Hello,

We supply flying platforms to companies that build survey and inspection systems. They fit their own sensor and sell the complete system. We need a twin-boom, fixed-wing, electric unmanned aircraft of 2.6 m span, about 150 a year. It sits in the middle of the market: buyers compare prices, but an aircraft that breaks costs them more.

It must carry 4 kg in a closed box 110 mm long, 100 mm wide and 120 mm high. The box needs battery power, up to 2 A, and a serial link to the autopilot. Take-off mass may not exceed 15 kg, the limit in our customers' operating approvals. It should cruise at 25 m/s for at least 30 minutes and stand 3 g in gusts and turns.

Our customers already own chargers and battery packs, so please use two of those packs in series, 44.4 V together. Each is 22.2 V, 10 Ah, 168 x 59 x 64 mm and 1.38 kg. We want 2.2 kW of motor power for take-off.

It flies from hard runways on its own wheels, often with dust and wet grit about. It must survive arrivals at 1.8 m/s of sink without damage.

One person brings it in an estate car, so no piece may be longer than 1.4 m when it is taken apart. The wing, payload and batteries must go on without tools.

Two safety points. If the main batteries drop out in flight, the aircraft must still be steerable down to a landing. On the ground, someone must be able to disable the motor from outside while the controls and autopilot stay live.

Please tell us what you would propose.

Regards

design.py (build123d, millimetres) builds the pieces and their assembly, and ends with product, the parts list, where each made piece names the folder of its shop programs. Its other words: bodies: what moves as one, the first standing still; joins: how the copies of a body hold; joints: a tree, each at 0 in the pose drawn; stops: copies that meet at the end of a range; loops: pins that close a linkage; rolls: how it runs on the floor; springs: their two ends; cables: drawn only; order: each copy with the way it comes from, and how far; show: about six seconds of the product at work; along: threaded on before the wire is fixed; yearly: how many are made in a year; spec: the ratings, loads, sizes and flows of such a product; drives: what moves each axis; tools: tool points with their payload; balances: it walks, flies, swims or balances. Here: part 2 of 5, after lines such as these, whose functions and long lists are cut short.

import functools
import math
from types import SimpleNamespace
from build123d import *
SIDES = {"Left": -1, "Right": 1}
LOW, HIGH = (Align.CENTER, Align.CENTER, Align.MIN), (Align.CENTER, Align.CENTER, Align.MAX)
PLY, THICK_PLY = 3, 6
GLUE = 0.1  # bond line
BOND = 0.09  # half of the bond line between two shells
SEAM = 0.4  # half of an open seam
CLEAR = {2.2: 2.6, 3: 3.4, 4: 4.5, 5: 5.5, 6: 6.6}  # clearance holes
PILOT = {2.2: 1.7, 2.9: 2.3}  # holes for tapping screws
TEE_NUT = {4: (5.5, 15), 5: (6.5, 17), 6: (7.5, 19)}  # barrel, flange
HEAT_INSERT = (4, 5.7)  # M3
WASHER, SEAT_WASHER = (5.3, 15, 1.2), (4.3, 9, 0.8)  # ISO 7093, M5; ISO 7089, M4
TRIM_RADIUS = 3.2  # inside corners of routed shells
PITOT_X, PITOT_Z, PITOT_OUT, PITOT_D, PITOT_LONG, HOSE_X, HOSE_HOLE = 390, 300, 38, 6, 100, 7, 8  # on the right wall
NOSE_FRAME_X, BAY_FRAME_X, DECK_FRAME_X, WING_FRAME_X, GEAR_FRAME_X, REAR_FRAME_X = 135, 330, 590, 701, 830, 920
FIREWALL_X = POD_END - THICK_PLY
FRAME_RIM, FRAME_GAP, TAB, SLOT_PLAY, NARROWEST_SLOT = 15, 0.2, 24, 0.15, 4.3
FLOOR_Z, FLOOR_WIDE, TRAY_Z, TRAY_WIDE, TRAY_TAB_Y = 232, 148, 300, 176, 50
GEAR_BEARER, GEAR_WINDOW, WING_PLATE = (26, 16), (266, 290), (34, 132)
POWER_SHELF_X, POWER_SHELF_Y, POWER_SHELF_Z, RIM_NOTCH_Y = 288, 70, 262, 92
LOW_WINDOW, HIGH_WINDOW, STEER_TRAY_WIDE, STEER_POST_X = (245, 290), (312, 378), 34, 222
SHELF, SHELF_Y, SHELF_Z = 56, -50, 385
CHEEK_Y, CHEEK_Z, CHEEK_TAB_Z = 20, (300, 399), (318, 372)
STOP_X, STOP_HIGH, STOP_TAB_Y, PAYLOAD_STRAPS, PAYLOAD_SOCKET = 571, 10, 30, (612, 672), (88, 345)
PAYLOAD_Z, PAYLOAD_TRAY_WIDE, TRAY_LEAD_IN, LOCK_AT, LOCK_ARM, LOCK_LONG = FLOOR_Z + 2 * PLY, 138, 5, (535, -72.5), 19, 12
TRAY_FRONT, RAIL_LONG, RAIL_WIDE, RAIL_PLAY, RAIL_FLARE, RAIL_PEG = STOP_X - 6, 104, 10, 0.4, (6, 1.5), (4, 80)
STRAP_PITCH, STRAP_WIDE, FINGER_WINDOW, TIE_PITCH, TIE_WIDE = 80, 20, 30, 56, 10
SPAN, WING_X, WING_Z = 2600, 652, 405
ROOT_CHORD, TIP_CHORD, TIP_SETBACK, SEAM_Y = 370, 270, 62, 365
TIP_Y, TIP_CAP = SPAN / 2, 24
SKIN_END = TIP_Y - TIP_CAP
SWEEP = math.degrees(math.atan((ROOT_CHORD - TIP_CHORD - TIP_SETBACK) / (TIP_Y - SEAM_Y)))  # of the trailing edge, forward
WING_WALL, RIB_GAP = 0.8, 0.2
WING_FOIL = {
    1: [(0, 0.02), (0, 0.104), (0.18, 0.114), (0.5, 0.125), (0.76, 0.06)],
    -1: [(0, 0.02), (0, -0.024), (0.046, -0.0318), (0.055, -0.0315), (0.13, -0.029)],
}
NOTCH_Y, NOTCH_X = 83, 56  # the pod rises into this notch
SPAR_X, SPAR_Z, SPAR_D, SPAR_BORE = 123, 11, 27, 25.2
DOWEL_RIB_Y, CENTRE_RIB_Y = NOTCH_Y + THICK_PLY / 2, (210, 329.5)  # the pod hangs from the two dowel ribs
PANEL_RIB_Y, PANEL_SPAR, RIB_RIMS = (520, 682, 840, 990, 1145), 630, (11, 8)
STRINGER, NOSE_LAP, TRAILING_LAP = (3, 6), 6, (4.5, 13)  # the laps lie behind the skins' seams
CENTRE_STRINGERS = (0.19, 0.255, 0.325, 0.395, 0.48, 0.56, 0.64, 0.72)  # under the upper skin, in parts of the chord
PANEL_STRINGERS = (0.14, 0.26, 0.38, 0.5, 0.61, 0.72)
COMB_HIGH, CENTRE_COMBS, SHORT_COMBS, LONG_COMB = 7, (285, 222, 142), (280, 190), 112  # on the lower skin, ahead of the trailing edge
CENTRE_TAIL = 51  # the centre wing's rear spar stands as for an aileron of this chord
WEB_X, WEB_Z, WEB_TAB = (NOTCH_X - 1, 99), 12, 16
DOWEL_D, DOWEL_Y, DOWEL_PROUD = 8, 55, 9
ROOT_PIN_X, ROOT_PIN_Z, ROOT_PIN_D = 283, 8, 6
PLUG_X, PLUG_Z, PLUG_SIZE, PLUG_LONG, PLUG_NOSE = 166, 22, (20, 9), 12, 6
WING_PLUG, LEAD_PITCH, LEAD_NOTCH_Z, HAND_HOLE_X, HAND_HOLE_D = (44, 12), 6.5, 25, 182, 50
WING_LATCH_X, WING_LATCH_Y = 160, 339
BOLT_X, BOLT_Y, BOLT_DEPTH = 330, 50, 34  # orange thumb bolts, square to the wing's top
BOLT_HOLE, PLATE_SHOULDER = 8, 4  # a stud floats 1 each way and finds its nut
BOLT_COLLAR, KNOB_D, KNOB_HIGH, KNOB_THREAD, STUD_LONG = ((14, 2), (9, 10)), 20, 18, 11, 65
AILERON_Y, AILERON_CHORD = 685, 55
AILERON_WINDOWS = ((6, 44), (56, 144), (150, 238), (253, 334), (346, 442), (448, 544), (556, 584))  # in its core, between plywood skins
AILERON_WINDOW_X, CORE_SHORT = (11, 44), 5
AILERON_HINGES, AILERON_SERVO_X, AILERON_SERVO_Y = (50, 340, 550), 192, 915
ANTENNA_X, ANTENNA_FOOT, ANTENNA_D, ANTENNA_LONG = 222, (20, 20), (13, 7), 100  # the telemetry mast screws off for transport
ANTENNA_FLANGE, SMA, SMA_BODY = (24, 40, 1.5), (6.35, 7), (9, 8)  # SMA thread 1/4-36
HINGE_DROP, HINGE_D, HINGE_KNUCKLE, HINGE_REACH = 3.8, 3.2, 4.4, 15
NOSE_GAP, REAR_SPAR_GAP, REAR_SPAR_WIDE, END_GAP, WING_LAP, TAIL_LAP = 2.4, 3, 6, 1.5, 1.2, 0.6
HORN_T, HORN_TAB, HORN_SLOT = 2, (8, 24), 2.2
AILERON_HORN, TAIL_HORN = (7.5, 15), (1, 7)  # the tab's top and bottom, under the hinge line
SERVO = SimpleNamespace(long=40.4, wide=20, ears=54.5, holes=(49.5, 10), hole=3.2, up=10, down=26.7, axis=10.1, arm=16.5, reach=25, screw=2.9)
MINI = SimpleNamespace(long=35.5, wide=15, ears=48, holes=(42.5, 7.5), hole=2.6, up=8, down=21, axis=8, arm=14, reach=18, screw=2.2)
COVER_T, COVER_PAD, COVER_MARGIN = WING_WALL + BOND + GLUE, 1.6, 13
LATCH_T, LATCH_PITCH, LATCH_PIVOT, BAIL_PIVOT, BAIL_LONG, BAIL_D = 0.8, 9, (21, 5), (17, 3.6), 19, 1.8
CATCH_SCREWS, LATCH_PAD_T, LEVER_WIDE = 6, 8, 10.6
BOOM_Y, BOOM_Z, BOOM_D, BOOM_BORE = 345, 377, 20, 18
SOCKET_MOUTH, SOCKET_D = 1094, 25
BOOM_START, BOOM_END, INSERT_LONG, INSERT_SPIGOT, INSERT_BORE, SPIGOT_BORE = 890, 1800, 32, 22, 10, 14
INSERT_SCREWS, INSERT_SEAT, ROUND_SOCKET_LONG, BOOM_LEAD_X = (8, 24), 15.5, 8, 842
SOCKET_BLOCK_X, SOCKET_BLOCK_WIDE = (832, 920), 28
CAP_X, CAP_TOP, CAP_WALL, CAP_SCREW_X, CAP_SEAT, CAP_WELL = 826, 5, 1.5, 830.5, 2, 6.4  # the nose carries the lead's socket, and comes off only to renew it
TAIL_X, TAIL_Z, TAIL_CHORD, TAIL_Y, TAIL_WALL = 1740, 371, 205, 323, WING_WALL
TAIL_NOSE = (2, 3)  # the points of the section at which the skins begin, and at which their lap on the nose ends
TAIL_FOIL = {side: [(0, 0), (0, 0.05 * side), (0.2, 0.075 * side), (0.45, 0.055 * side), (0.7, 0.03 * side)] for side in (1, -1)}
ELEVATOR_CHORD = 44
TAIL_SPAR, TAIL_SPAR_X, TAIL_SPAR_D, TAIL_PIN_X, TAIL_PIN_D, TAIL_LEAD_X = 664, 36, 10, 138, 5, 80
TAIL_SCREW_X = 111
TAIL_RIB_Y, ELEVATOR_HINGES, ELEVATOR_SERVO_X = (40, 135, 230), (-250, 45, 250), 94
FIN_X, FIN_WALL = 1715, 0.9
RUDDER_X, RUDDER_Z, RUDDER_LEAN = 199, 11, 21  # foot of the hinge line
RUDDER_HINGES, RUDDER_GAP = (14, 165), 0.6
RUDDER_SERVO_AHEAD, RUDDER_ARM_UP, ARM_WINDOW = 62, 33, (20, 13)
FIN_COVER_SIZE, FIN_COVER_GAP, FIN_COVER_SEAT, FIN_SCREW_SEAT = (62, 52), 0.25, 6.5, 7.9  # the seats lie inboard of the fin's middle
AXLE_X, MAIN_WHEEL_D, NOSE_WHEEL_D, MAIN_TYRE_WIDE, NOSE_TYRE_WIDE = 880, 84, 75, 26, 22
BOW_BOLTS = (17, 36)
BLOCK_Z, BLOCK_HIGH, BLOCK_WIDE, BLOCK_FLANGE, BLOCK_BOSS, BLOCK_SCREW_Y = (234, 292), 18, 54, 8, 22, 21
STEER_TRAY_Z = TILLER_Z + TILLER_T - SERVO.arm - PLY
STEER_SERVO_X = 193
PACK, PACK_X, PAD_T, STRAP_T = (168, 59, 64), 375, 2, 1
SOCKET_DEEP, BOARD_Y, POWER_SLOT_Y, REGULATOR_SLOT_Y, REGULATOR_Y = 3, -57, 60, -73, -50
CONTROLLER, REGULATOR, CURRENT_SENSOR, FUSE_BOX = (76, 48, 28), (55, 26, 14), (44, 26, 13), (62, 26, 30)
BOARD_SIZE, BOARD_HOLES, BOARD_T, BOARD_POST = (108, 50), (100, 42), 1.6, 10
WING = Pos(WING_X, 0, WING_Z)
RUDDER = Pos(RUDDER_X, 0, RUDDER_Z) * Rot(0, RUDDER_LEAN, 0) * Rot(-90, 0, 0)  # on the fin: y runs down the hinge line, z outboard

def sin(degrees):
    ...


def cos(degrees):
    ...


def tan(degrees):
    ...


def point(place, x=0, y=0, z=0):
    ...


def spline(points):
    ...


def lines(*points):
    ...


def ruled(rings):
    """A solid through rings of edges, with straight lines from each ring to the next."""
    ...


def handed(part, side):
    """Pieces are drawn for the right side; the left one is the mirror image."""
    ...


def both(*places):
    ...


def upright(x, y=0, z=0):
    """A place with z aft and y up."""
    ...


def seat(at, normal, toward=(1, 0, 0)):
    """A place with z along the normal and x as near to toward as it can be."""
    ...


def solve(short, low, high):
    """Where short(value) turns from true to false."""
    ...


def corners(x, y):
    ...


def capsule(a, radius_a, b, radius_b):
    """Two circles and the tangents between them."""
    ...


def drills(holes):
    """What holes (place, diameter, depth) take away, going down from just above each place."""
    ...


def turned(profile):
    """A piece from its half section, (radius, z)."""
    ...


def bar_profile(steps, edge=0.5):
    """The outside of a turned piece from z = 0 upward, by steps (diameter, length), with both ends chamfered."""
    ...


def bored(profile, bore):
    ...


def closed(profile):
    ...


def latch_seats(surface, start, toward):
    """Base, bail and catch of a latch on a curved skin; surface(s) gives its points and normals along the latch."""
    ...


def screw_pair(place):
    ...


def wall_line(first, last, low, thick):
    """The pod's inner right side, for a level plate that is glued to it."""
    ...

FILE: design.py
def make_tray_rail():
    """About the tray's edge; the groove opens toward -y, and flares at both ends."""
    (flare, wider), high, end = RAIL_FLARE, PLY + RAIL_PLAY, RAIL_LONG / 2
    with BuildPart() as rail:
        Box(RAIL_LONG, RAIL_WIDE, high + 2 * PLY, align=LOW)
        for x, grow in ((-end, wider), (flare - end, 0), (end - flare, 0), (end, wider)):
            with BuildSketch(Plane.YZ.offset(x)):
                with Locations((RAIL_PLAY + grow, PLY + high / 2)):
                    Rectangle(RAIL_WIDE, high + 2 * grow, align=(Align.MAX, Align.CENTER))
        loft(ruled=True, mode=Mode.SUBTRACT)
        with GridLocations(RAIL_PEG[1], 1, 2, 1):
            Cylinder(RAIL_PEG[0] / 2, PLY, align=HIGH)
    return rail.part


def make_lock_pad():
    return make_ring(TEE_NUT[4][0] + 0.5, LOCK_ARM, PLY)


def make_power_shelf():
    """Along the right wall, on the brackets of two frames."""
    outer = wall_line(POWER_SHELF_X, DECK_FRAME_X + PLY, POWER_SHELF_Z, PLY)
    with BuildPart() as shelf:
        with BuildSketch():
            with BuildLine():
                add([spline(outer), *lines(outer[-1], (outer[-1][0], POWER_SHELF_Y), (POWER_SHELF_X, POWER_SHELF_Y), outer[0])])
            make_face()
            with Locations(*[(x + PLY / 2, RIM_NOTCH_Y) for x in (BAY_FRAME_X, DECK_FRAME_X)]):
                Rectangle(PLY + 2 * SLOT_PLAY, 40, align=(Align.CENTER, Align.MIN), mode=Mode.SUBTRACT)
        extrude(amount=PLY)
    return shelf.part


def make_payload_stop():
    """At 9 g its tabs bear on the tray with 2.5 MPa."""
    with BuildPart() as stop:
        with BuildSketch():
            Rectangle(2 * PACK[1] - 10, STOP_HIGH, align=(Align.CENTER, Align.MIN))
            with Locations((-STOP_TAB_Y, 0), (STOP_TAB_Y, 0)):
                Rectangle(TAB, 2 * PLY)
        extrude(amount=THICK_PLY)
    return stop.part


def tabbed(long, wide, thick, tab_y, holes=(), windows=(), ties=()):
    """A plate between two frames, centred; its tabs go half way into them."""
    with BuildPart() as plate:
        with BuildSketch():
            Rectangle(long, wide)
            with Locations((0, -tab_y), (0, tab_y)):
                Rectangle(long + THICK_PLY - 0.2, TAB)
            for x, y, diameter in holes:
                with Locations((x, y)):
                    Circle(diameter / 2, mode=Mode.SUBTRACT)
            for y, length, width in windows:
                with Locations((0, y)):
                    SlotOverall(length, width, mode=Mode.SUBTRACT)
            for spot in ties:
                with Locations(spot):
                    Rectangle(TIE_WIDE + 2 * SLOT_PLAY, NARROWEST_SLOT, mode=Mode.SUBTRACT)
        extrude(amount=thick)
    return plate.part


AVIONICS = Pos((WING_FRAME_X + THICK_PLY + GEAR_FRAME_X) / 2, 0, TRAY_Z)
POWER = Pos((GEAR_FRAME_X + THICK_PLY + REAR_FRAME_X) / 2, 0, TRAY_Z)
BOARD_SCREWS = corners(BOARD_HOLES[0] / 2, BOARD_HOLES[1] / 2)
GEAR_BOLTS = corners(*BOW_BOLTS)


def make_avionics_tray():
    return tabbed(GEAR_FRAME_X - WING_FRAME_X - THICK_PLY, TRAY_WIDE, PLY, TRAY_TAB_Y, [(x, BOARD_Y + y, CLEAR[3]) for x, y in BOARD_SCREWS], [(BOARD_Y, 90, 26)])


def make_power_tray():
    windows = [(y, 56, 9) for y in (REGULATOR_SLOT_Y, POWER_SLOT_Y)]
    return tabbed(GEAR_ROOM, TRAY_WIDE, PLY, TRAY_TAB_Y, windows=windows, ties=corners(TIE_PITCH / 2, CONTROLLER[1] / 2 + 1))


def make_shelf():
    """For the GNSS receiver, far from the power leads; the origin is on the wing frame's front face."""
    with BuildPart() as shelf:
        with BuildSketch():
            Rectangle(SHELF, SHELF, align=(Align.MAX, Align.CENTER))
            Rectangle(2 * (THICK_PLY - 0.2), TAB)
        extrude(amount=PLY)
    return shelf.part


GEAR_ROOM = REAR_FRAME_X - GEAR_FRAME_X - THICK_PLY
BEARER_HOLES = [(Pos(AXLE_X - POWER.position.X + end * BOW_BOLTS[0], 0, GEAR_BEARER[1]), TEE_NUT[5][0], GEAR_BEARER[1] + 1) for end in (-1, 1)]


def make_gear_plate():
    """The bow's seat, under the bearers."""
    holes = [(AXLE_X - POWER.position.X + x, y, CLEAR[5]) for x, y in GEAR_BOLTS]
    return tabbed(GEAR_ROOM, 2 * BOW_BOLTS[1] + GEAR_BEARER[0], THICK_PLY, 0, holes)


def make_gear_bearer():
    with BuildPart() as bearer:
        Box(GEAR_ROOM + 2 * THICK_PLY, *GEAR_BEARER, align=LOW)
        add(drills(BEARER_HOLES), mode=Mode.SUBTRACT)
    return bearer.part


def make_steering_tray():
    """Narrow, so that a straight key passes beside it to the block's screws."""
    front = NOSE_FRAME_X + THICK_PLY - STEER_SERVO_X
    with BuildPart() as tray:
        with BuildSketch():
            with Locations((front, 0)):
                Rectangle(STEER_POST_X + PLY - STEER_SERVO_X - front, STEER_TRAY_WIDE, align=(Align.MIN, Align.CENTER))
                Rectangle(2 * THICK_PLY, TAB - 4)
            with Locations(*[(front, y) for y in (-BLOCK_SCREW_Y, BLOCK_SCREW_Y)]):
                Rectangle(10, WASHER[1] + 1, mode=Mode.SUBTRACT)  # room for their washers
            with Locations((SERVO.axis - SERVO.long / 2, 0)):
                Rectangle(SERVO.long + 0.4, SERVO.wide + 0.4, mode=Mode.SUBTRACT)
            with Locations(*ear_holes(SERVO)):
                Circle(SERVO.hole / 2, mode=Mode.SUBTRACT)
        extrude(amount=PLY)
    return tray.part


def make_steering_post():
    with BuildPart() as post:
        with BuildSketch():
            Rectangle(STEER_TRAY_WIDE, STEER_TRAY_Z - FLOOR_Z - PLY, align=(Align.CENTER, Align.MIN))
            Rectangle(TAB, 2 * PLY)
            with Locations((0, STEER_TRAY_Z - FLOOR_Z - SERVO.down + 4)):  # for the servo's lead
                Circle(6, mode=Mode.SUBTRACT)
        extrude(amount=PLY)
    return post.part


def make_cheek():
    """A side of the firewall box; x and y of the sketch are x and z of the aircraft."""
    front, middle = REAR_FRAME_X + THICK_PLY, (REAR_FRAME_X + THICK_PLY + FIREWALL_X) / 2
    plate = point(WING * BOLT, z=-BOLT_DEPTH - THICK_PLY / 2)
    with BuildPart() as cheek:
        with BuildSketch():
            with Locations((middle, sum(CHEEK_Z) / 2)):
                Rectangle(FIREWALL_X - front, CHEEK_Z[1] - CHEEK_Z[0])
            with Locations(*[(middle, z) for z in CHEEK_TAB_Z]):
                Rectangle(FIREWALL_X - front + 2 * THICK_PLY - 0.4, TAB)
            with Locations((plate.X, plate.Z)):
                Rectangle(WING_PLATE[0] + SLOT_PLAY, THICK_PLY + SLOT_PLAY, rotation=-TOP_ANGLE, mode=Mode.SUBTRACT)
            with Locations((middle, 335)):
                RectangleRounded(48, 42, 14, mode=Mode.SUBTRACT)
        extrude(amount=PLY)
    return cheek.part


def make_wing_plate():
    with BuildPart() as plate:
        with BuildSketch():
            RectangleRounded(*WING_PLATE, 4)
            with Locations((0, CHEEK_Y + PLY)):  # shoulders, which stop on the right cheek
                Rectangle(WING_PLATE[0] + 2 * PLATE_SHOULDER, 12, align=(Align.CENTER, Align.MIN))
            with Locations((0, -BOLT_Y), (0, BOLT_Y)):
                Circle(TEE_NUT[6][0] / 2, mode=Mode.SUBTRACT)
        extrude(amount=THICK_PLY)
    return plate.part


# ---------------------------------------------------------------- wing and tailplane


def bezier(controls, t):
    while len(controls) > 1:
        controls = [a + (b - a) * t for a, b in zip(controls, controls[1:])]
    return controls[0]


def slope(shape, face):
    """How fast the straight rear part of a face (1 upper, -1 lower) rises toward the front."""
    return shape[face][-1][1] / (1 - shape[face][-1][0])


def flat_z(shape, face, ahead, lift):
    """Height of the straight part, so far ahead of the trailing edge, lift outside the skin's inner side."""
    return slope(shape, face) * ahead + face * lift * math.hypot(1, slope(shape, face))


def foil(shape, face, chord, wall, lift):
    """One face of a section, lift outside the skin's inner side: the points of its nose, and its trailing end."""
    controls = [Vector(wall + x * (chord - wall), z * (chord - wall)) for x, z in shape[face]]
    steps = [b - a for a, b in zip(controls, controls[1:])]
    nose = []
    for k in range(13):
        p, t = bezier(controls, k / 12), bezier(steps, k / 12).normalized()
        nose.append((p.X - face * lift * t.Y, p.Y + face * lift * t.X))
    return nose, (chord, flat_z(shape, face, 0, lift))


def height(shape, face, chord, wall, x, lift=0):
    """Height of a face at x."""
    controls = [Vector(wall + u * (chord - wall), z * (chord - wall)) for u, z in shape[face]]
    if x >= controls[-1].X:
        return flat_z(shape, face, chord - x, lift)
    t = solve(lambda t: bezier(controls, t).X < x, 0, 1)
    return bezier(controls, t).Y + face * lift / bezier([b - a for a, b in zip(controls, controls[1:])], t).normalized().X


def foil_edges(shape, chord, wall, lift, end, place=lambda x, z: Vector(x, z)):
    """A whole section, cut square at end."""
    upper, lower = [[place(x, z) for x, z in (*foil(shape, face, chord, wall, lift)[0], (end, flat_z(shape, face, chord - end, lift)))] for face in (1, -1)]
    return [spline(upper[:-1]), *lines(upper[-2], upper[-1], lower[-1], lower[-2]), spline(lower[-2::-1])]


def station(y):
    """Leading edge and chord of the wing at y."""
    out = max(y - SEAM_Y, 0) / (TIP_Y - SEAM_Y)
    return TIP_SETBACK * out, ROOT_CHORD + (TIP_CHORD - ROOT_CHORD) * out


def wing_skin(face, stations):
    """An upper or lower sheet with square edges, through stations (y, leading edge, chord)."""
    rings, aft = [], Vector(1, 0, -slope(WING_FOIL, face)).normalized()
    for y, front, chord in stations:
        sides = []
        for lift in (WING_WALL, 0):
            nose = [Vector(front + x, y, z) for x, z in foil(WING_FOIL, face, chord, WING_WALL, lift)[0]]
            tail = Vector(front + chord, y) - aft * SKIN_SHORT + Vector(-aft.Z, 0, aft.X) * (face * lift)
            sides.append([nose[0] + Vector(0, 0, face * BOND), *nose[1:], tail])
        outer, inner = sides[0], sides[1][::-1]
        rings.append([spline(outer[:-1]), *lines(outer[-2], outer[-1], inner[0], inner[1]), spline(inner[1:]), *lines(inner[-1], outer[0])])
    return ruled(rings)


def tail_nose(face, lift):
    return [Vector(x, 0, z) for x, z in foil(TAIL_FOIL, face, TAIL_CHORD, TAIL_WALL, lift)[0]]


def tail_edge(face, lift):
    """The rear edge of a tail skin, which is cut square."""
    x = ELEVATOR.position.X + TAIL_EDGE[face]
    return Vector(x, 0, flat_z(TAIL_FOIL, face, TAIL_CHORD - x, 0)) + Vector(slope(TAIL_FOIL, face), 0, 1).normalized() * (face * lift)


def wing_surface(x, y, face):
    """A point of the wing's outside, and the upward normal there."""
    z = lambda x, y: height(WING_FOIL, face, station(y)[1], WING_WALL, x - station(y)[0], WING_WALL)
    return Vector(x, y, z(x, y)), Vector(z(x - 0.5, y) - z(x + 0.5, y), z(x, y - 0.5) - z(x, y + 0.5), 1).normalized()


def hinge_z(shape, wall, chord):
    return flat_z(shape, 1, chord, wall) - HINGE_DROP


def tail_underside(x):
    return Vector(x, 0, height(TAIL_FOIL, -1, TAIL_CHORD, TAIL_WALL, x, TAIL_WALL))


TOP_ANGLE = math.degrees(math.atan(slope(WING_FOIL, 1)))
BOLT = seat(*wing_surface(BOLT_X, BOLT_Y, 1))
WING_LATCH = latch_seats(lambda y: wing_surface(WING_LATCH_X, y, 1), WING_LATCH_Y, (0, 1, 0))
AILERON_COVER = seat(*wing_surface(AILERON_SERVO_X, AILERON_SERVO_Y, -1))
ELEVATOR_COVER = seat(tail_underside(ELEVATOR_SERVO_X) - Vector(0, 0, 0.3), (-0.04, 0, 1))
# Hinge frames: y along the hinge line, x aft
AILERON = Pos(sum(station(AILERON_Y)) - AILERON_CHORD, AILERON_Y, hinge_z(WING_FOIL, WING_WALL, AILERON_CHORD)) * Rot(0, 0, SWEEP)
CENTRE_LINE = Pos(ROOT_CHORD - CENTRE_TAIL, 0, hinge_z(WING_FOIL, WING_WALL, CENTRE_TAIL))
ELEVATOR = Pos(TAIL_CHORD - ELEVATOR_CHORD, 0, hinge_z(TAIL_FOIL, TAIL_WALL, ELEVATOR_CHORD))
AILERON_HORN_Y = point(AILERON.inverse() * AILERON_COVER, 100, SERVO.arm).Y  # the face that the ball stands on
ELEVATOR_HORN_Y = MINI.arm
CENTRE_STATIONS = [(y, 0, ROOT_CHORD) for y in (SEAM - SEAM_Y, SEAM_Y - SEAM)]
PANEL_STATIONS = [(y, *station(y)) for y in (SEAM_Y + SEAM, SKIN_END - GLUE)]
TAIL_STATIONS = [(y, 0, TAIL_CHORD) for y in (SEAM - TAIL_Y, TAIL_Y - SEAM)]
SKIN_SHORT = 2 * BOND / (slope(WING_FOIL, 1) - slope(WING_FOIL, -1))  # leaves the bond line at the trailing edge
ANTENNA_SEAT = seat(*wing_surface(ANTENNA_X, 0, 1))
ANTENNA = Pos(ANTENNA_SEAT.position) * Pos(0, 0, ANTENNA_FOOT[1])
WING_EDGE, TAIL_EDGE = [{1: lap, -1: -REAR_SPAR_GAP} for lap in (WING_LAP, TAIL_LAP)]  # where a skin ends, behind a hinge line


def ear_holes(servo):
    return [(servo.axis - servo.long / 2 + x, y) for x, y in corners(servo.holes[0] / 2, servo.holes[1] / 2)]


def cover_plan(servo):
    """Middle and size of a servo's cover."""
    return Vector(servo.axis - servo.long / 2, (servo.arm - servo.down) / 2 + 1), (servo.ears + 2 * COVER_MARGIN, servo.arm + servo.down + 2 * COVER_MARGIN)


def cover_screws(servo):
    middle, (long, wide) = cover_plan(servo)
    return [(middle.X + x, middle.Y + y) for x, y in corners(long / 2 - 4.5, wide / 2 - 4.5)]


def cover_opening(servo, place):
    middle, (long, wide) = cover_plan(servo)
    with BuildSketch() as opening:
        with Locations(tuple(point(place, middle.X, middle.Y))[:2]):
            RectangleRounded(long + 1, wide + 1, 4.5)
    return opening.sketch


def centre_cuts(face):
    """What is routed out of a centre skin, seen from above."""
    with BuildSketch() as cuts:
        RectangleRounded(2 * NOTCH_X, 2 * NOTCH_Y, TRIM_RADIUS)
        if face < 0:
            with Locations((HAND_HOLE_X, 0)):
                Circle(HAND_HOLE_D / 2)
            for side in SIDES.values():
                with Locations((sum(SOCKET_BLOCK_X) / 2 - WING_X, side * BOOM_Y)):
                    RectangleRounded(SOCKET_BLOCK_X[1] - SOCKET_BLOCK_X[0] + 1, SOCKET_BLOCK_WIDE + 0.6, 4.3)
                with Locations((point(BOLT, z=-13).X, side * BOLT_Y)):
                    Circle(9)
    return cuts.sketch


def panel_cuts(face):
    edge = lambda y: (sum(station(y)) - AILERON_CHORD + WING_EDGE[face], y)
    with BuildSketch() as cuts:
        with BuildLine():
            FilletPolyline(edge(AILERON_Y - END_GAP), (ROOT_CHORD + 30, AILERON_Y - END_GAP), (ROOT_CHORD + 30, TIP_Y + 10), edge(TIP_Y + 10), radius=TRIM_RADIUS, close=True)
        make_face()
        if face < 0:
            add(cover_opening(SERVO, AILERON_COVER))
    return cuts.sketch


CENTRE_HOLES = [*((place, CLEAR[2.2], 2) for place in both(*screw_pair(WING_LATCH.base))), *((place, BOLT_HOLE, 2) for place in both(BOLT)), (ANTENNA_SEAT, ANTENNA_FOOT[0] + 1, 2)]
PANEL_HOLES = [(place, CLEAR[2.2], 2) for place in screw_pair(WING_LATCH.plate)]


def make_centre_skin(face):
    with BuildPart() as shell:
        add(wing_skin(face, CENTRE_STATIONS))
        extrude(centre_cuts(face), amount=50, both=True, mode=Mode.SUBTRACT)
        if face > 0:
            add(drills(CENTRE_HOLES), mode=Mode.SUBTRACT)
    return shell.part


def make_panel_skin(face, side):
    with BuildPart() as shell:
        add(wing_skin(face, PANEL_STATIONS))
        extrude(panel_cuts(face), amount=50, both=True, mode=Mode.SUBTRACT)
        if face > 0:
            add(drills(PANEL_HOLES), mode=Mode.SUBTRACT)
    return handed(shell.part, side)


def make_tail_skin(face):
    outer, inner = [[*tail_nose(face, lift)[TAIL_NOSE[0]:], tail_edge(face, lift)] for lift in (TAIL_WALL, 0)]
    outline = Wire([spline(outer[:-1]), *lines(outer[-2], outer[-1], inner[-1], inner[-2]), spline(inner[-2::-1]), *lines(inner[0], outer[0])])
    with BuildPart() as shell:
        extrude(Face(outline), amount=TAIL_Y - SEAM, dir=(0, 1, 0), both=True)
        if face < 0:
            extrude(cover_opening(MINI, ELEVATOR_COVER), amount=50, both=True, mode=Mode.SUBTRACT)
    return shell.part


def tail_nose_section():
    """The tailplane's leading edge, with a rebate for each skin."""
    start, end = TAIL_NOSE
    upper, lower = [tail_nose(face, TAIL_WALL)[:start + 1] for face in (1, -1)]
    nose = Edge.make_spline([*upper[::-1], *lower[1:]], [upper[-1] - tail_nose(1, TAIL_WALL)[start + 1], tail_nose(-1, TAIL_WALL)[start + 1] - lower[-1]])
    top, bottom = [tail_nose(face, -GLUE / 2)[start:end + 1] for face in (1, -1)]
    return Face(Wire([nose, *lines(lower[-1], *bottom, *top[::-1], upper[-1])]))


def make_tail_nose_strip():
    with BuildPart() as wood:
        extrude(tail_nose_section(), amount=TAIL_Y - SEAM, dir=(0, 1, 0), both=True)
    return wood.part


def under_skin(part, y):
    """The point of the upper skin's inside at that part of the chord, and its normal in the section."""
    front, chord = station(y)
    x, z = WING_WALL + part * (chord - WING_WALL), lambda x: height(WING_FOIL, 1, chord, WING_WALL, x)
    return Vector(front + x, y, z(x)), Vector(z(x - 0.5) - z(x + 0.5), 0, 1).normalized()


def on_skin(ahead, y):
    """The foot of a comb."""
    return Vector(sum(station(y)) - ahead, y, flat_z(WING_FOIL, -1, ahead, -1.5 * GLUE))


def notches(y, thick, stringers, combs=()):
    """For a rib at y: the floor of each notch, its width and its lean."""
    wide = max(PLY + SLOT_PLAY + thick / 15, NARROWEST_SLOT * thick / THICK_PLY)
    floors = [(p - n * (STRINGER[1] + 2 * GLUE), n) for p, n in (under_skin(part, y) for part in stringers)]
    floors += [(on_skin(ahead, y) + Vector(0, 0, COMB_HIGH / 2 + GLUE), Vector(0, 0, -1)) for ahead in combs]
    return [(p.X, p.Z, wide, math.degrees(math.atan2(-n.X, n.Z))) for p, n in floors]


def rib(shape, wall, front, chord, short, thick, windows=(), holes=(), slots=(), open_slots=(), blunt=0):
    """A rib that ends short of the trailing edge, and blunt behind the leading edge; windows run from one x to another and leave a rim."""
    def circle(x):
        top, bottom = [height(shape, face, chord, wall, x - front) for face in (1, -1)]
        above, below = RIB_RIMS if shape is WING_FOIL else 2 * [(top - bottom) / 6 + 1]
        return (x, (top - above + bottom + below) / 2), round((top - above - bottom - below) / 2, 1)

    with BuildPart() as plate:
        with BuildSketch():
            with BuildLine():
                add(foil_edges(shape, chord, wall, -GLUE, chord - short, lambda x, z: Vector(front + x, z)))
            make_face()
            if blunt:
                with Locations((front + wall + blunt + GLUE, 0)):
                    Rectangle(20, 100, align=(Align.MAX, Align.CENTER), mode=Mode.SUBTRACT)
            for a, b in windows:
                add(capsule(*circle(a), *circle(b)), mode=Mode.SUBTRACT)
            for x, z, diameter in holes:
                with Locations((x, z)):
                    Circle(diameter / 2, mode=Mode.SUBTRACT)
            for x, z, long, high in slots:
                with Locations((x, z)):
                    Rectangle(long + SLOT_PLAY, high + SLOT_PLAY, mode=Mode.SUBTRACT)
            for x, z, wide, lean in open_slots:
                with Locations(Pos(x, z) * Rot(0, 0, lean)):
                    Rectangle(wide, 20, align=(Align.CENTER, Align.MIN), mode=Mode.SUBTRACT)
        extrude(amount=thick)
    return plate.part


def nose_section(shape, wall, chord):
    """The strip behind the leading edge's seam: corners (x, z) about the inside of the nose."""
    tip, front = Vector(wall, shape[1][0][1] * (chord - wall)), []
    for face, lap in ((1, NOSE_LAP), (1, NOSE_LAP / 3), (-1, NOSE_LAP / 3), (-1, NOSE_LAP)):
        controls = [Vector(wall + x * (chord - wall), z * (chord - wall)) - tip for x, z in shape[face]]
        t = solve(lambda t: bezier(controls, t).length < lap, 0, 1)
        along = bezier([b - a for a, b in zip(controls, controls[1:])], t).normalized()
        front.append(tuple(bezier(controls, t) + Vector(along.Y, -along.X) * (face * GLUE / 2))[:2])
    back = round(max(x for x, _ in front) + 1)
    return [*front, (back, front[-1][1]), (back, front[0][1])]


NOSE_SECTIONS = {"Centre": nose_section(WING_FOIL, WING_WALL, ROOT_CHORD), "Panel": nose_section(WING_FOIL, WING_WALL, TIP_CHORD)}
BLUNT = {"Tail": tail_nose(1, 0)[TAIL_NOSE[1]].X - TAIL_WALL, **{name: section[-1][0] for name, section in NOSE_SECTIONS.items()}}
SPAR_AHEAD = REAR_SPAR_GAP + REAR_SPAR_WIDE
DOWEL_LONG = DOWEL_PROUD + WEB_X[1] + THICK_PLY - WEB_X[0] + 1
DOWEL_PROFILE = bar_profile([(DOWEL_D, DOWEL_LONG)], 1)
SPAR_HOLE = (SPAR_X, SPAR_Z, SPAR_D + 0.2)


def make_dowel_rib():
    """Solid from the webs' slots back to the spar: 16 MPa under the spar at 3.8 g."""
    slots = [(x + THICK_PLY / 2, WEB_Z, THICK_PLY, WEB_TAB) for x in WEB_X]
    cuts = notches(DOWEL_RIB_Y, THICK_PLY, CENTRE_STRINGERS, CENTRE_COMBS)
    return rib(WING_FOIL, WING_WALL, 0, ROOT_CHORD, CENTRE_TAIL + SPAR_AHEAD, THICK_PLY, [(168, 262)], [SPAR_HOLE], slots, cuts)


def make_centre_rib():
    cuts = notches(CENTRE_RIB_Y[0], PLY, CENTRE_STRINGERS, CENTRE_COMBS)
    return rib(WING_FOIL, WING_WALL, 0, ROOT_CHORD, CENTRE_TAIL + SPAR_AHEAD, PLY, [(24, 86), (160, 274)], [SPAR_HOLE], (), cuts, BLUNT["Centre"])


def make_root_rib(panel):
    front, chord = station(SEAM_Y + THICK_PLY * panel)
    pin = (ROOT_PIN_X, ROOT_PIN_Z, ROOT_PIN_D + (0.1 if panel else 0.2))
    cuts = notches(SEAM_Y + THICK_PLY * (panel - 0.5), THICK_PLY, PANEL_STRINGERS if panel else CENTRE_STRINGERS)
    return rib(WING_FOIL, WING_WALL, front, chord, 8, THICK_PLY, [(22, 86), (196, 262)][:1 + panel], [SPAR_HOLE, pin], [(PLUG_X, PLUG_Z, *PLUG_SIZE)], cuts)


def make_panel_rib(y):
    front, chord = station(y + PLY / 2)
    rear, on_spar = front + chord - AILERON_CHORD - SPAR_AHEAD, y < SEAM_Y + PANEL_SPAR
    windows = [(front + 26, SPAR_X - 31), (SPAR_X + 34, front + 0.66 * chord)] if on_spar else [(front + 30, SPAR_X), (SPAR_X + 28, front + 0.6 * chord)]
    cuts = notches(y, PLY, PANEL_STRINGERS, (LONG_COMB, *SHORT_COMBS * (y < PANEL_RIB_Y[2])))
    return rib(WING_FOIL, WING_WALL, front, chord, front + chord - rear, PLY, windows, [SPAR_HOLE] * on_spar, (), cuts, BLUNT["Panel"])


def make_tip_rib():
    front, chord = station(SKIN_END)
    windows = [(front + 30, SPAR_X + 10), (SPAR_X + 36, front + 0.6 * chord)]
    return rib(WING_FOIL, WING_WALL, front, chord, AILERON_CHORD + SPAR_AHEAD, PLY, windows, open_slots=notches(SKIN_END - PLY / 2, PLY, PANEL_STRINGERS))


ROOT_FACE, TIP_FACE = SEAM_Y + THICK_PLY, SKIN_END - GLUE - PLY  # the room between a panel's end ribs

COMBS = {  # from one rib's face to another's, and the ribs (y, thickness) that it spaces between them
    "Centre comb": (-PLY / 2 - CENTRE_RIB_Y[1], CENTRE_RIB_Y[1] + PLY / 2, [(side * y, thick) for side in SIDES.values() for y, thick in zip((DOWEL_RIB_Y, *CENTRE_RIB_Y), (THICK_PLY, PLY, PLY))]),
    "Short comb": (ROOT_FACE, PANEL_RIB_Y[2] - PLY / 2, [(y, PLY) for y in PANEL_RIB_Y[:2]]),
    "Long comb": (ROOT_FACE, TIP_FACE, [(y, PLY) for y in PANEL_RIB_Y]),
}


def make_comb(name):
    """Stiffens the lower skin, and is halved into the ribs, which it sets at their stations and square; x runs outboard."""
    start, end, crossings = COMBS[name]
    along = lambda y: (y - start) / cos(SWEEP * (start > 0))
    with BuildPart() as comb:
        with BuildSketch():
            with Locations((along(end) / 2, COMB_HIGH / 2)):
                Rectangle(along(end) - 2 * GLUE, COMB_HIGH)
            for y, thick in crossings:
                with Locations((along(y), COMB_HIGH)):
                    Rectangle(thick + 2 * SLOT_PLAY, COMB_HIGH, mode=Mode.SUBTRACT)
        extrude(amount=PLY)
    return comb.part


def comb_place(name, ahead):
    start = COMBS[name][0]
    return WING * Pos(on_skin(ahead, start)) * Rot(0, 0, SWEEP * (start > 0)) * upright(-PLY / 2)


def make_trailing_rib():
    """Closes the wing beside the aileron; its origin is the trailing edge."""
    with BuildPart() as plate:
        with BuildSketch():
            Polygon(*[(-ahead, flat_z(WING_FOIL, face, ahead, -GLUE)) for ahead, face in ((8, -1), (8, 1), (AILERON_CHORD + 2.8, 1), (AILERON_CHORD + 2.8, -1))], align=None)
        extrude(amount=PLY)
    return plate.part


def make_wing_web():
    """Across the notch, for the dowels and the wing's plug; x and y of the sketch are y and z of the wing."""
    top, bottom = height(WING_FOIL, 1, ROOT_CHORD, WING_WALL, WEB_X[0], -RIB_GAP), height(WING_FOIL, -1, ROOT_CHORD, WING_WALL, WEB_X[1] + THICK_PLY, -RIB_GAP)
    with BuildPart() as web:
        with BuildSketch():
            with Locations((0, (top + bottom) / 2)):
                Rectangle(2 * NOTCH_Y, top - bottom)
            with Locations((0, WEB_Z)):
                Rectangle(2 * (NOTCH_Y + THICK_PLY), WEB_TAB)
                Rectangle(*(size + SLOT_PLAY for size in WING_PLUG), mode=Mode.SUBTRACT)
            with Locations((0, LEAD_NOTCH_Z + 10)):  # the leads' way over the spar
                RectangleRounded(WING_PLUG[0], 20, 3, mode=Mode.SUBTRACT)
            with Locations((-DOWEL_Y, WEB_Z), (DOWEL_Y, WEB_Z)):
                Circle(DOWEL_D / 2 + 0.05, mode=Mode.SUBTRACT)
        extrude(amount=THICK_PLY)
    return web.part


def make_tail_rib():
    return rib(TAIL_FOIL, TAIL_WALL, 0, TAIL_CHORD, ELEVATOR_CHORD + SPAR_AHEAD, PLY, [(58, 122)], [(TAIL_SPAR_X, 0, TAIL_SPAR_D + 0.2)], blunt=BLUNT["Tail"])


def make_tail_root_rib():
    holes = [(TAIL_SPAR_X, 0, TAIL_SPAR_D + 0.2), (TAIL_LEAD_X, 0, INSERT_BORE), (TAIL_SCREW_X, 0, TEE_NUT[4][0]), (TAIL_PIN_X, 0, TAIL_PIN_D + 0.1)]
    return rib(TAIL_FOIL, TAIL_WALL, 0, TAIL_CHORD, ELEVATOR_CHORD + SPAR_AHEAD, THICK_PLY, holes=holes, blunt=BLUNT["Tail"])




def spar_section(shape, wall, chord, sweep=0):
    """Corners (x, z) about the hinge line."""
    places = ((SPAR_AHEAD, -1), (REAR_SPAR_GAP, -1), (REAR_SPAR_GAP, 1), (SPAR_AHEAD, 1))
    return [(-ahead * cos(sweep), flat_z(shape, face, chord + ahead, -BOND - GLUE) - hinge_z(shape, wall, chord)) for ahead, face in places]


def nose_frame(shape):
    """A control surface's nose, square to its top; the hinge's shank goes in along x."""
    return Rot(0, math.degrees(math.atan(slope(shape, 1))), 0)


def surface_section(shape, wall, chord):
    z = lambda face, x: flat_z(shape, face, chord - x, wall) - hinge_z(shape, wall, chord)
    top, chin = [point(nose_frame(shape), NOSE_GAP, 0, up) for up in (HINGE_DROP / math.hypot(1, slope(shape, 1)), -3)]
    return [(top.X, top.Z), (chin.X, chin.Z), (4, z(-1, 4)), (chord, z(-1, chord)), (chord, z(1, chord))]


def core_section():
    """The aileron without its skins."""
    z = lambda face, x: flat_z(WING_FOIL, face, AILERON_CHORD - x, -GLUE) - AILERON.position.Z
    top, (_, chin, (heel, _), *_), end = point(nose_frame(WING_FOIL), NOSE_GAP, 0, CORE_TOP), AILERON_SECTION, AILERON_CHORD - CORE_SHORT
    return [(top.X, top.Z), chin, (heel, z(-1, heel)), (end, z(-1, end)), (end, z(1, end))]


AILERON_SECTION = surface_section(WING_FOIL, WING_WALL, AILERON_CHORD)
CORE_TOP = HINGE_DROP / math.hypot(1, slope(WING_FOIL, 1)) - WING_WALL - GLUE


def strip(section, start, end):
    """A strip along y between two saw cuts, each (y, angle toward x, angle toward z)."""
    with BuildPart() as wood:
        with BuildSketch(Plane.XZ.offset(40 - start[0])):
            Polygon(*section, align=None)
        extrude(amount=end[0] - start[0] + 80, dir=(0, 1, 0))
        for (y, toward_x, toward_z), keep in ((start, Keep.TOP), (end, Keep.BOTTOM)):
            split(bisect_by=Plane((0, y, 0), z_dir=(-tan(toward_x), 1, -tan(toward_z))), keep=keep)
    return wood.part


def spar_holes(ys):
    return [(seat((-REAR_SPAR_GAP, y, 0), (1, 0, 0), (0, 1, 0)), HINGE_D + 0.1, REAR_SPAR_WIDE + 2) for y in ys]


def surface_holes(shape, ys):
    return [(Pos(0, y, 0) * nose_frame(shape) * seat((NOSE_GAP, 0, 0), (-1, 0, 0), (0, 1, 0)), HINGE_D + 0.1, HINGE_REACH - NOSE_GAP + 0.5) for y in ys]


def between(a, b, up=(0, 0, 1)):
    """The place midway from a to b, with y along that line."""
    along = (b - a).normalized()
    across_it = along.cross(Vector(up)).normalized()
    return Plane((a + b) / 2, x_dir=across_it, z_dir=across_it.cross(along)).location


def stringer_place(part, first, last):
    (a, up), (b, _) = under_skin(part, first), under_skin(part, last)
    return WING * between(a, b, up) * Pos(0, 0, -GLUE)


def nose_place(first, last):
    return WING * between(*(Vector(station(y)[0] + WING_WALL, y, WING_FOIL[1][0][1] * (station(y)[1] - WING_WALL)) for y in (first, last)))


def trailing_place(first, last):
    return WING * between(*(Vector(sum(station(y)), y) for y in (first, last)))


def plain_strip(section, first, last):
    """Cut square, about its middle, a little shorter than its room."""
    half = math.floor(last - first - 0.5) / 2
    return section, (-half, 0, 0), (half, 0, 0), [], None


STRIP_ROOMS = {  # from one y to another
    "Centre stringer": (-SEAM_Y, SEAM_Y),
    "Panel stringer": (SEAM_Y + 1, SKIN_END),
    "Centre nose strip": (NOTCH_Y + THICK_PLY, SEAM_Y - THICK_PLY),
    "Panel nose strip": (ROOT_FACE, TIP_FACE),
    "Centre trailing strip": (THICK_PLY - SEAM_Y, SEAM_Y - THICK_PLY),
    "Panel trailing strip": (ROOT_FACE + 0.5, PANEL_RIB_Y[1] - PLY),
}
STRINGER_SECTION = [(side * STRINGER[0] / 2, z) for side, z in ((-1, 0), (-1, -STRINGER[1]), (1, -STRINGER[1]), (1, 0))]
TRAILING_SECTION = [(-TRAILING_LAP[k], flat_z(WING_FOIL, face, TRAILING_LAP[k], -GLUE)) for k, face in ((1, -1), (0, -1), (0, 1), (1, 1))]
along_hinge = lambda y: (y - AILERON_Y) / cos(SWEEP)
STRIPS = {  # section; the two saw cuts; holes and the horn's slot (y, top)
    **{f"{part} stringer": plain_strip(STRINGER_SECTION, *STRIP_ROOMS[f"{part} stringer"]) for part in ("Centre", "Panel")},
    **{f"{part} nose strip": plain_strip(section, *STRIP_ROOMS[f"{part} nose strip"]) for part, section in NOSE_SECTIONS.items()},
    **{f"{part} trailing strip": plain_strip(TRAILING_SECTION, *STRIP_ROOMS[f"{part} trailing strip"]) for part in ("Centre", "Panel")},
    "Centre rear spar": (
        spar_section(WING_FOIL, WING_WALL, CENTRE_TAIL),
        (THICK_PLY - SEAM_Y + GLUE, 0, 0), (SEAM_Y - THICK_PLY - GLUE, 0, 0),
        [], None,
    ),
    "Panel rear spar": (
        spar_section(WING_FOIL, WING_WALL, AILERON_CHORD, SWEEP),
        (along_hinge(SEAM_Y + THICK_PLY + GLUE), -SWEEP, 0), (along_hinge(SKIN_END - GLUE), -SWEEP, 0),
        spar_holes(AILERON_HINGES), None,
    ),
    "Tail rear spar": (
        spar_section(TAIL_FOIL, TAIL_WALL, ELEVATOR_CHORD),
        (SEAM - TAIL_Y, 0, 0), (TAIL_Y - SEAM, 0, 0),
        spar_holes(ELEVATOR_HINGES), None,
    ),
    "Aileron": (
        core_section(),
        (0, -SWEEP, 0), (along_hinge(TIP_Y - 14), -SWEEP, -45),
        surface_holes(WING_FOIL, AILERON_HINGES), (AILERON_HORN_Y - HORN_T / 2, -AILERON_HORN[0]),
    ),
    "Elevator": (
        surface_section(TAIL_FOIL, TAIL_WALL, ELEVATOR_CHORD),
        (END_GAP - TAIL_Y, 0, 0), (TAIL_Y - END_GAP, 0, 0),
        surface_holes(TAIL_FOIL, ELEVATOR_HINGES), (ELEVATOR_HORN_Y - HORN_T / 2, -TAIL_HORN[0]),
    ),
}


def horn_slot(y, top):
    with BuildPart() as pocket:
        with BuildSketch(Plane.XY.offset(top + GLUE)):
            with Locations((sum(HORN_TAB) / 2, y)):
                SlotCenterToCenter(HORN_TAB[1] - HORN_TAB[0], HORN_SLOT)
        extrude(amount=-20)
    return pocket.part


def make_strip(name, side=1):
    section, start, end, holes, horn = STRIPS[name]
    with BuildPart() as wood:
        add(strip(section, start, end))
        for hole in drills(holes):
            add(hole, mode=Mode.SUBTRACT)
        if horn:
            add(horn_slot(*horn), mode=Mode.SUBTRACT)
        if name == "Aileron":
            extrude(nose_frame(WING_FOIL) * aileron_windows(), amount=20, both=True, mode=Mode.SUBTRACT)
    return handed(wood.part, side)


def aileron_windows():
    with BuildSketch() as windows:
        for first, last in AILERON_WINDOWS:
            with Locations((sum(AILERON_WINDOW_X) / 2, (first + last) / 2)):
                RectangleRounded(AILERON_WINDOW_X[1] - AILERON_WINDOW_X[0], last - first, 4)
    return windows.sketch


def aileron_face(face):
    """The underside of a skin, at the trailing edge; in the aileron's frame."""
    return Pos(AILERON_CHORD, 0, -AILERON.position.Z) * Rot(0, math.degrees(math.atan(slope(WING_FOIL, face))), 0) * Pos(0, 0, -WING_WALL * (face < 0))


def make_aileron_skin(face):
    place, (_, root, tip, _, (horn_y, _)), (x, z) = aileron_face(face), STRIPS["Aileron"], AILERON_SECTION[1 - face]
    front = point(place.inverse(), x, 0, z).X

    def corner(x, cut):
        p = point(place, x, 0, WING_WALL / 2)
        return x, cut[0] + p.X * tan(cut[1]) + p.Z * tan(cut[2])

    with BuildPart() as sheet:
        with BuildSketch():
            Polygon(corner(front, root), corner(-SKIN_SHORT, root), corner(-SKIN_SHORT, tip), corner(front, tip), align=None)
            if face < 0:
                with Locations((sum(HORN_TAB) / 2 - AILERON_CHORD, horn_y)):
                    SlotCenterToCenter(HORN_TAB[1] - HORN_TAB[0], HORN_SLOT, mode=Mode.SUBTRACT)
        extrude(amount=WING_WALL)
    return sheet.part


def make_horn(tab, reach):
    with BuildPart() as horn:
        with BuildSketch():
            Polygon((HORN_TAB[0], -tab[0]), (HORN_TAB[0], -tab[1]), (-3, 3.3 - reach), (2, -4 - reach), (HORN_TAB[1], -tab[1] - 1), (HORN_TAB[1], -tab[0]), align=None)
            with Locations((0, -reach)):
                Circle(4.6)
                Circle(3.1 / 2, mode=Mode.SUBTRACT)
        extrude(amount=HORN_T)
    return horn.part


def tip_body(lift, long, past=0):
    """The top of the wing rounds down to its underside."""
    sections = []
    for angle in (0, 18, 36, 54, 70, 83):
        y = SKIN_END + long * sin(angle)
        front, chord = station(y)
        floor = lambda x: flat_z(WING_FOIL, -1, chord - x, lift)
        place = lambda x, z: Vector(front + x, y - SKIN_END - past * (angle == 0), floor(x) + (z - floor(x)) * cos(angle))
        sections.append(Wire(foil_edges(WING_FOIL, chord, WING_WALL, lift, chord - AILERON_CHORD - REAR_SPAR_GAP + lift - WING_WALL, place)))
    return Solid.make_loft(sections)


@functools.cache
def tip_cap():
    with BuildPart() as cap:
        add(tip_body(WING_WALL, TIP_CAP + 0.2))
        add(tip_body(-0.3, TIP_CAP - 1.5, 0.5), mode=Mode.SUBTRACT)
    return cap.part


def make_tip_cap(side):
    return handed(tip_cap(), side)


def make_bolt_block():
    """Fills the trailing edge round a wing bolt, and stands on the wing plate; built in the bolt's frame."""
    spar = CENTRE_TAIL + REAR_SPAR_GAP - GLUE
    wedge = [(ROOT_CHORD - ahead, flat_z(WING_FOIL, face, ahead, -GLUE)) for ahead, face in ((14, -1), (14, 1), (spar, 1), (spar, -1))]
    with BuildPart() as block:
        with BuildSketch(Plane(BOLT.inverse() * Pos(0, BOLT_Y, 0) * Plane.XZ.location)):
            Polygon(*wedge, align=None)
        extrude(amount=12, both=True)
        with Locations((0, 0, -BOLT_DEPTH)):
            Cylinder(8, BOLT_DEPTH - 4, align=LOW)
        Hole(BOLT_HOLE / 2, BOLT_DEPTH + 1)
    return block.part


def make_bolt_collar():
    return bored(bar_profile(BOLT_COLLAR), 6)


def make_dowel():
    return turned(closed(DOWEL_PROFILE))


def make_servo_cover(servo, side=1):
    """Flush in the lower skin; the servo lies on it and is screwed to its lugs."""
    middle, (long, wide) = cover_plan(servo)
    with BuildPart() as cover:
        for inset, thick in ((0, COVER_T), (19, COVER_PAD)):
            with BuildSketch():
                with Locations(middle):
                    RectangleRounded(long - inset, wide - inset, 4)
            extrude(amount=thick)
        lug = (servo.ears - servo.long) / 2 + 0.5
        with Locations(*[(middle.X + s * (servo.long + lug + 0.3) / 2, -4.5, 0) for s in (-1, 1)]):
            Box(lug, 9, COVER_PAD + servo.wide - 0.5, align=LOW)
        with Locations(*[lying(servo) * Pos(x, y, 0) for x, y in ear_holes(servo)]):
            Hole(PILOT[servo.screw] / 2, 10)
        with BuildSketch():
            with Locations((0, servo.arm - 1.5)):
                RectangleRounded(servo.wide + 2, 6, 1.5)
            with Locations(*cover_screws(servo)):
                Circle(CLEAR[2.2] / 2)
        extrude(amount=COVER_PAD, mode=Mode.SUBTRACT)
    return handed(cover.part, side)


def lying(servo):
    """A servo on its cover, with its shaft along y."""
    return Pos(0, 0, COVER_PAD + servo.wide / 2) * Rot(-90, 0, 0)


def make_servo_frame(servo):
    """Bonded inside the skin round the opening; built about the cover's middle."""
    middle, (long, wide) = cover_plan(servo)
    with BuildPart() as ring:
        with BuildSketch(Plane.XY.offset(COVER_T)):
            if servo is SERVO:
                RectangleRounded(long + 11, wide + 11, 8)
            else:  # from one rib to the other
                with Locations((0, -middle.Y)):
                    RectangleRounded(long + 11, 2 * (TAIL_RIB_Y[0] - GLUE) - PLY, 3)
        extrude(amount=1.6 if servo is SERVO else 3)
        if servo is MINI:  # the tailplane is curved here
            inside = Face(Wire(foil_edges(TAIL_FOIL, TAIL_CHORD, TAIL_WALL, -RIB_GAP, TAIL_CHORD - 20, lambda x, z: Vector(x, -100, z))))
            add((ELEVATOR_COVER * Pos(middle)).inverse() * Solid.extrude(inside, (0, 200, 0)), mode=Mode.INTERSECT)
            with BuildSketch(Plane.XY.offset(COVER_T)):
                RectangleRounded(long, wide, 4)
            extrude(amount=3)
        with Locations(*[(x - middle.X, y - middle.Y, COVER_T) for x, y in cover_screws(servo)]):
            Cylinder(3, 6.5, align=LOW)
            Cylinder(PILOT[2.2] / 2, 6.5, align=LOW, mode=Mode.SUBTRACT)
        with BuildSketch():
            RectangleRounded(long - 17, wide - 17, 4)
        extrude(amount=10, mode=Mode.SUBTRACT)
    return ring.part


def make_latch_pad():
    with BuildPart() as pad:
        Box(11, LATCH_PITCH + 9, LATCH_PAD_T, align=HIGH)
        fillet(pad.edges().filter_by(Axis.Z), 3)
        chamfer(pad.faces().sort_by(Axis.Z)[0].edges(), 2)
        with GridLocations(1, LATCH_PITCH, 1, 2):
            Hole(PILOT[2.2] / 2)
    return pad.part


def make_antenna_foot():
    """Stands upright through the upper skin, with its flange bonded under it; the origin is its top."""
    inside = ANTENNA.inverse() * ANTENNA_SEAT * Pos(0, 0, -WING_WALL - RIB_GAP)
    with BuildPart() as foot:
        Cylinder(ANTENNA_FOOT[0] / 2, 2 * ANTENNA_FOOT[1], align=HIGH)
        chamfer(foot.edges().sort_by(Axis.Z)[-1], 1.5)
        split(bisect_by=Plane(inside).offset(-ANTENNA_FLANGE[2]))
        with BuildSketch(Plane(inside)):
            RectangleRounded(*ANTENNA_FLANGE[:2], 4)
        extrude(amount=-ANTENNA_FLANGE[2])
        Cylinder(SMA_BODY[0] / 2 + GLUE, SMA_BODY[1], align=HIGH, mode=Mode.SUBTRACT)
        Cylinder(SMA_BODY[0] / 2 - 1.5, 2 * ANTENNA_FOOT[1], align=HIGH, mode=Mode.SUBTRACT)
    return foot.part


def make_pitot_mast():
    """Stands out from the pod's wall; the hoses run inside it."""
    with BuildPart() as mast:
        with BuildSketch(Plane.XY.offset(-GLUE)):
            with Locations((4, 0)):
                SlotOverall(56, 24)
        extrude(amount=-1.5)
        extrude(Pos(0, 0, -1) * capsule((-10, 0), 6, (20, 0), 5.5), amount=PITOT_OUT + 6, dir=(0, 0, -1))
        fillet(mast.faces().sort_by(Axis.Z)[0].edges(), 4)
        with BuildSketch():
            with Locations((HOSE_X, 0)):
                SlotOverall(30, HOSE_HOLE)
        extrude(amount=-PITOT_OUT - 4.5, mode=Mode.SUBTRACT)
        with Locations(seat((0, 0, -PITOT_OUT), (-1, 0, 0), (0, 1, 0))):
            Cylinder(PITOT_D / 2 + 0.1, 30, align=LOW, mode=Mode.SUBTRACT)
    return mast.part


# ---------------------------------------------------------------- booms and fins

SOCKET = Pos(SOCKET_MOUTH, BOOM_Y, BOOM_Z)
INSERT_X = BOOM_START - INSERT_LONG


@functools.cache
def socket_body():
    """Under the centre wing; its block rises between the root rib and the next. The origin is its mouth."""
    front, rear = [x - SOCKET_MOUTH for x in SOCKET_BLOCK_X]
    wing = Plane(SOCKET.inverse() * WING * seat(*wing_surface(200, BOOM_Y, -1)) * Pos(0, 0, -GLUE))
    stop, trailing = INSERT_X - SOCKET_MOUTH, WING_X + ROOT_CHORD - SOCKET_MOUTH
    with BuildPart() as pylon:
        extrude(capsule((CAP_X - SOCKET_MOUTH + 9.5, 0), 9, (trailing - 8, 0), 3), amount=40)
        split(bisect_by=wing, keep=Keep.BOTTOM)
    with BuildPart() as socket:
        with BuildSketch():
            with BuildLine():
                ogive = ThreePointArc((front - 34, 2), (front - 23, 7.8), (front + 2, SOCKET_D / 2))
                Polyline(ogive @ 1, (-14, SOCKET_D / 2), (0, SOCKET_D / 2 - 1), (0, 0), (front - 34, 0), ogive @ 0)
            make_face()
        revolve(axis=Axis.X)
        add(pylon.part)
        floor = point(wing.location).Z - 1.6
        with BuildSketch(Plane.XY.offset(floor)) as block:
            with Locations(((front + rear) / 2, 0)):
                RectangleRounded(rear - front, SOCKET_BLOCK_WIDE - 2 * GLUE, 4)
        extrude(amount=20)
        with BuildSketch(Plane.XY.offset(floor + 3)):
            with Locations(((front + rear) / 2, 0)):
                RectangleRounded(rear - front - 4, SOCKET_BLOCK_WIDE - 4, 2)
        extrude(amount=20, mode=Mode.SUBTRACT)
        with Locations(*[(stop + x, 0, -INSERT_SEAT) for x in INSERT_SCREWS]):
            Cylinder(5, 8, align=LOW)
            Cylinder(CLEAR[4] / 2, 10, align=LOW, mode=Mode.SUBTRACT)
        with Locations(Plane.YZ):
            Cylinder(BOOM_D / 2 + 0.1, -stop, align=HIGH, mode=Mode.SUBTRACT)
            Cone(BOOM_D / 2 + 0.1, BOOM_D / 2 + 0.6, 1, align=HIGH, mode=Mode.SUBTRACT)
            Cylinder(INSERT_BORE / 2, ROUND_SOCKET_LONG - stop, align=HIGH, mode=Mode.SUBTRACT)
            Cylinder(INSERT_BORE / 2 - 1, SOCKET_MOUTH - BOOM_LEAD_X, align=HIGH, mode=Mode.SUBTRACT)
        with BuildSketch(Plane.XY.offset(-INSERT_BORE / 2)):  # the leads' way up into the wing
            with Locations((BOOM_LEAD_X - SOCKET_MOUTH, 0)):
                SlotOverall(13, 11)
        extrude(amount=40, mode=Mode.SUBTRACT)
    return socket.part


def cap_zone(grow):
    """The socket's nose, and what lies round the plug."""
    with BuildPart() as zone:
        with BuildSketch(Plane.XZ):
            nose, rear, top = CAP_X - SOCKET_MOUTH + grow, INSERT_X - SOCKET_MOUTH - CAP_WALL + grow, CAP_TOP + grow
            Polygon((nose - 40, -20), (rear, -20), (rear, top), (nose, top), (nose, 15), (nose - 40, 15), align=None)
        extrude(amount=SOCKET_D, both=True)
    return zone.part


CAP_SCREW = Pos(CAP_SCREW_X - SOCKET_MOUTH, 0, CAP_SEAT)
CAP_INSERT = CAP_SCREW * Pos(0, 0, CAP_TOP - CAP_SEAT) * Rot(180, 0, 0)


def make_boom_socket():
    with BuildPart() as socket:
        add(socket_body())
        add(cap_zone(0), mode=Mode.SUBTRACT)
        with Locations(CAP_INSERT):
            Hole(HEAT_INSERT[0] / 2, HEAT_INSERT[1] + 1.5)
    return socket.part


def make_socket_cap():
    """The lead's socket is bonded into it, and the boom plugs in as it is slid home."""
    with BuildPart() as cap:
        add(socket_body())
        add(cap_zone(-2 * GLUE), mode=Mode.INTERSECT)
        with Locations((INSERT_X - SOCKET_MOUTH, 0, 0)):  # open upward, for the socket and its leads
            for long, wide in ((ROUND_SOCKET_LONG, INSERT_BORE), (INSERT_X - BOOM_LEAD_X, INSERT_BORE - 2)):
                Box(long, wide, CAP_TOP, align=(Align.MAX, Align.CENTER, Align.MIN), mode=Mode.SUBTRACT)
        with Locations(CAP_SCREW):
            Cylinder(CAP_WELL / 2 + 1, CAP_TOP - CAP_SEAT, align=LOW)
            Cylinder(CLEAR[3] / 2, 10, mode=Mode.SUBTRACT)
            Cylinder(CAP_WELL / 2, 20, align=HIGH, mode=Mode.SUBTRACT)
    return cap.part


INSERT_HOLES = [(seat((-BOOM_D / 2, 0, x), (-1, 0, 0), (0, 1, 0)), 4, BOOM_D / 2) for x in INSERT_SCREWS]


INSERT_PROFILE = bar_profile([(BOOM_D, INSERT_LONG), (BOOM_BORE - 0.2, INSERT_SPIGOT)])


def make_boom_insert():
    with BuildPart() as insert:
        add(bored(INSERT_PROFILE, INSERT_BORE))
        with Locations((0, 0, INSERT_LONG)):
            Cylinder(SPIGOT_BORE / 2, INSERT_SPIGOT, align=LOW, mode=Mode.SUBTRACT)
        add(drills(INSERT_HOLES), mode=Mode.SUBTRACT)
    return insert.part


def fin_body(rows, inset=0):
    """The half of a fin toward +y; with an inset, the room in it."""
    rings = []
    for x0, z0, x1, z1, thick in rows:
        nose, along = Vector(x0, 0, z0), Vector(x1 - x0, 0, z1 - z0)
        half = lambda u: thick * (1.485 * math.sqrt(u) - 0.63 * u - 1.758 * u**2 + 1.422 * u**3 - 0.519 * u**4) + 0.6 * u  # NACA four-digit section
        start, stop = (2 * inset / along.length, 0.84) if inset else (0, 1)
        points = [nose + along * (u := start + (stop - start) * (k / 12) ** 2) + Vector(0, k and half(u) - inset * (1.05 + 0.4 / k), 0) for k in range(13)]
        end = Vector(points[-1].X, 0, points[-1].Z)
        under = [end - Vector(0, 1, 0), points[0] - Vector(0, 1, 0)] if inset else [end]
        rings.append([spline(points), *lines(points[-1], *under, points[0])])
    return ruled(rings)


STUB = Pos(TAIL_X - FIN_X, TAIL_Y - BOOM_Y, TAIL_Z - BOOM_Z)  # the tailplane's seat on the right fin
RUDDER_SERVO = RUDDER * Pos(-RUDDER_SERVO_AHEAD, MINI.arm - RUDDER_ARM_UP, 0) * Rot(90, 0, 0)
FIN_COVER = RUDDER * Pos(-RUDDER_SERVO_AHEAD - 8, MINI.arm - RUDDER_ARM_UP + 1, 0)  # in the fin's middle plane, z outboard
FIN_COVER_SCREWS = [FIN_COVER * Pos(x, y, 0) for x, y in corners(*(size / 2 - 5 for size in FIN_COVER_SIZE))]
THUMB_SEAT, THUMB_LONG = 13, 45


def rudder_zone(grow):
    with BuildPart() as zone:
        with BuildSketch(Plane.XZ):
            foot, top = RUDDER_Z - grow, RUDDER_Z + 230
            hinge = lambda z: (RUDDER_X + (z - RUDDER_Z) * tan(RUDDER_LEAN) - grow / cos(RUDDER_LEAN), z)
            Polygon(hinge(foot), (400, foot), (400, top), hinge(top), align=None)
        extrude(amount=20, both=True)
    return zone.part


def hinge_pockets(toward):
    """For the rudder's hinges: toward -1 in the fin, 1 in the rudder."""
    with BuildPart() as pockets:
        with Locations(*[RUDDER * Pos(0, -up, 0) for up in RUDDER_HINGES]):
            Box(HINGE_KNUCKLE + 1, HINGE_KNUCKLE + 1, 30)
            Cylinder(HINGE_D / 2 + 0.1, HINGE_REACH + 0.5, rotation=(0, 90 * toward, 0), align=LOW)
    return pockets.part


def stub_body(lift, start, stop, short):
    edges = foil_edges(TAIL_FOIL, TAIL_CHORD, TAIL_WALL, lift, TAIL_CHORD - short, lambda x, z: point(STUB, x, start, z))
    return Solid.extrude(Face(Wire(edges)), (0, stop - start, 0))


def fin_cover_zone(grow):
    with BuildPart() as zone:
        with BuildSketch(Plane(FIN_COVER)):
            RectangleRounded(*(size + 2 * grow for size in FIN_COVER_SIZE), 5 + grow)
        extrude(amount=20, both=True)
    return zone.part
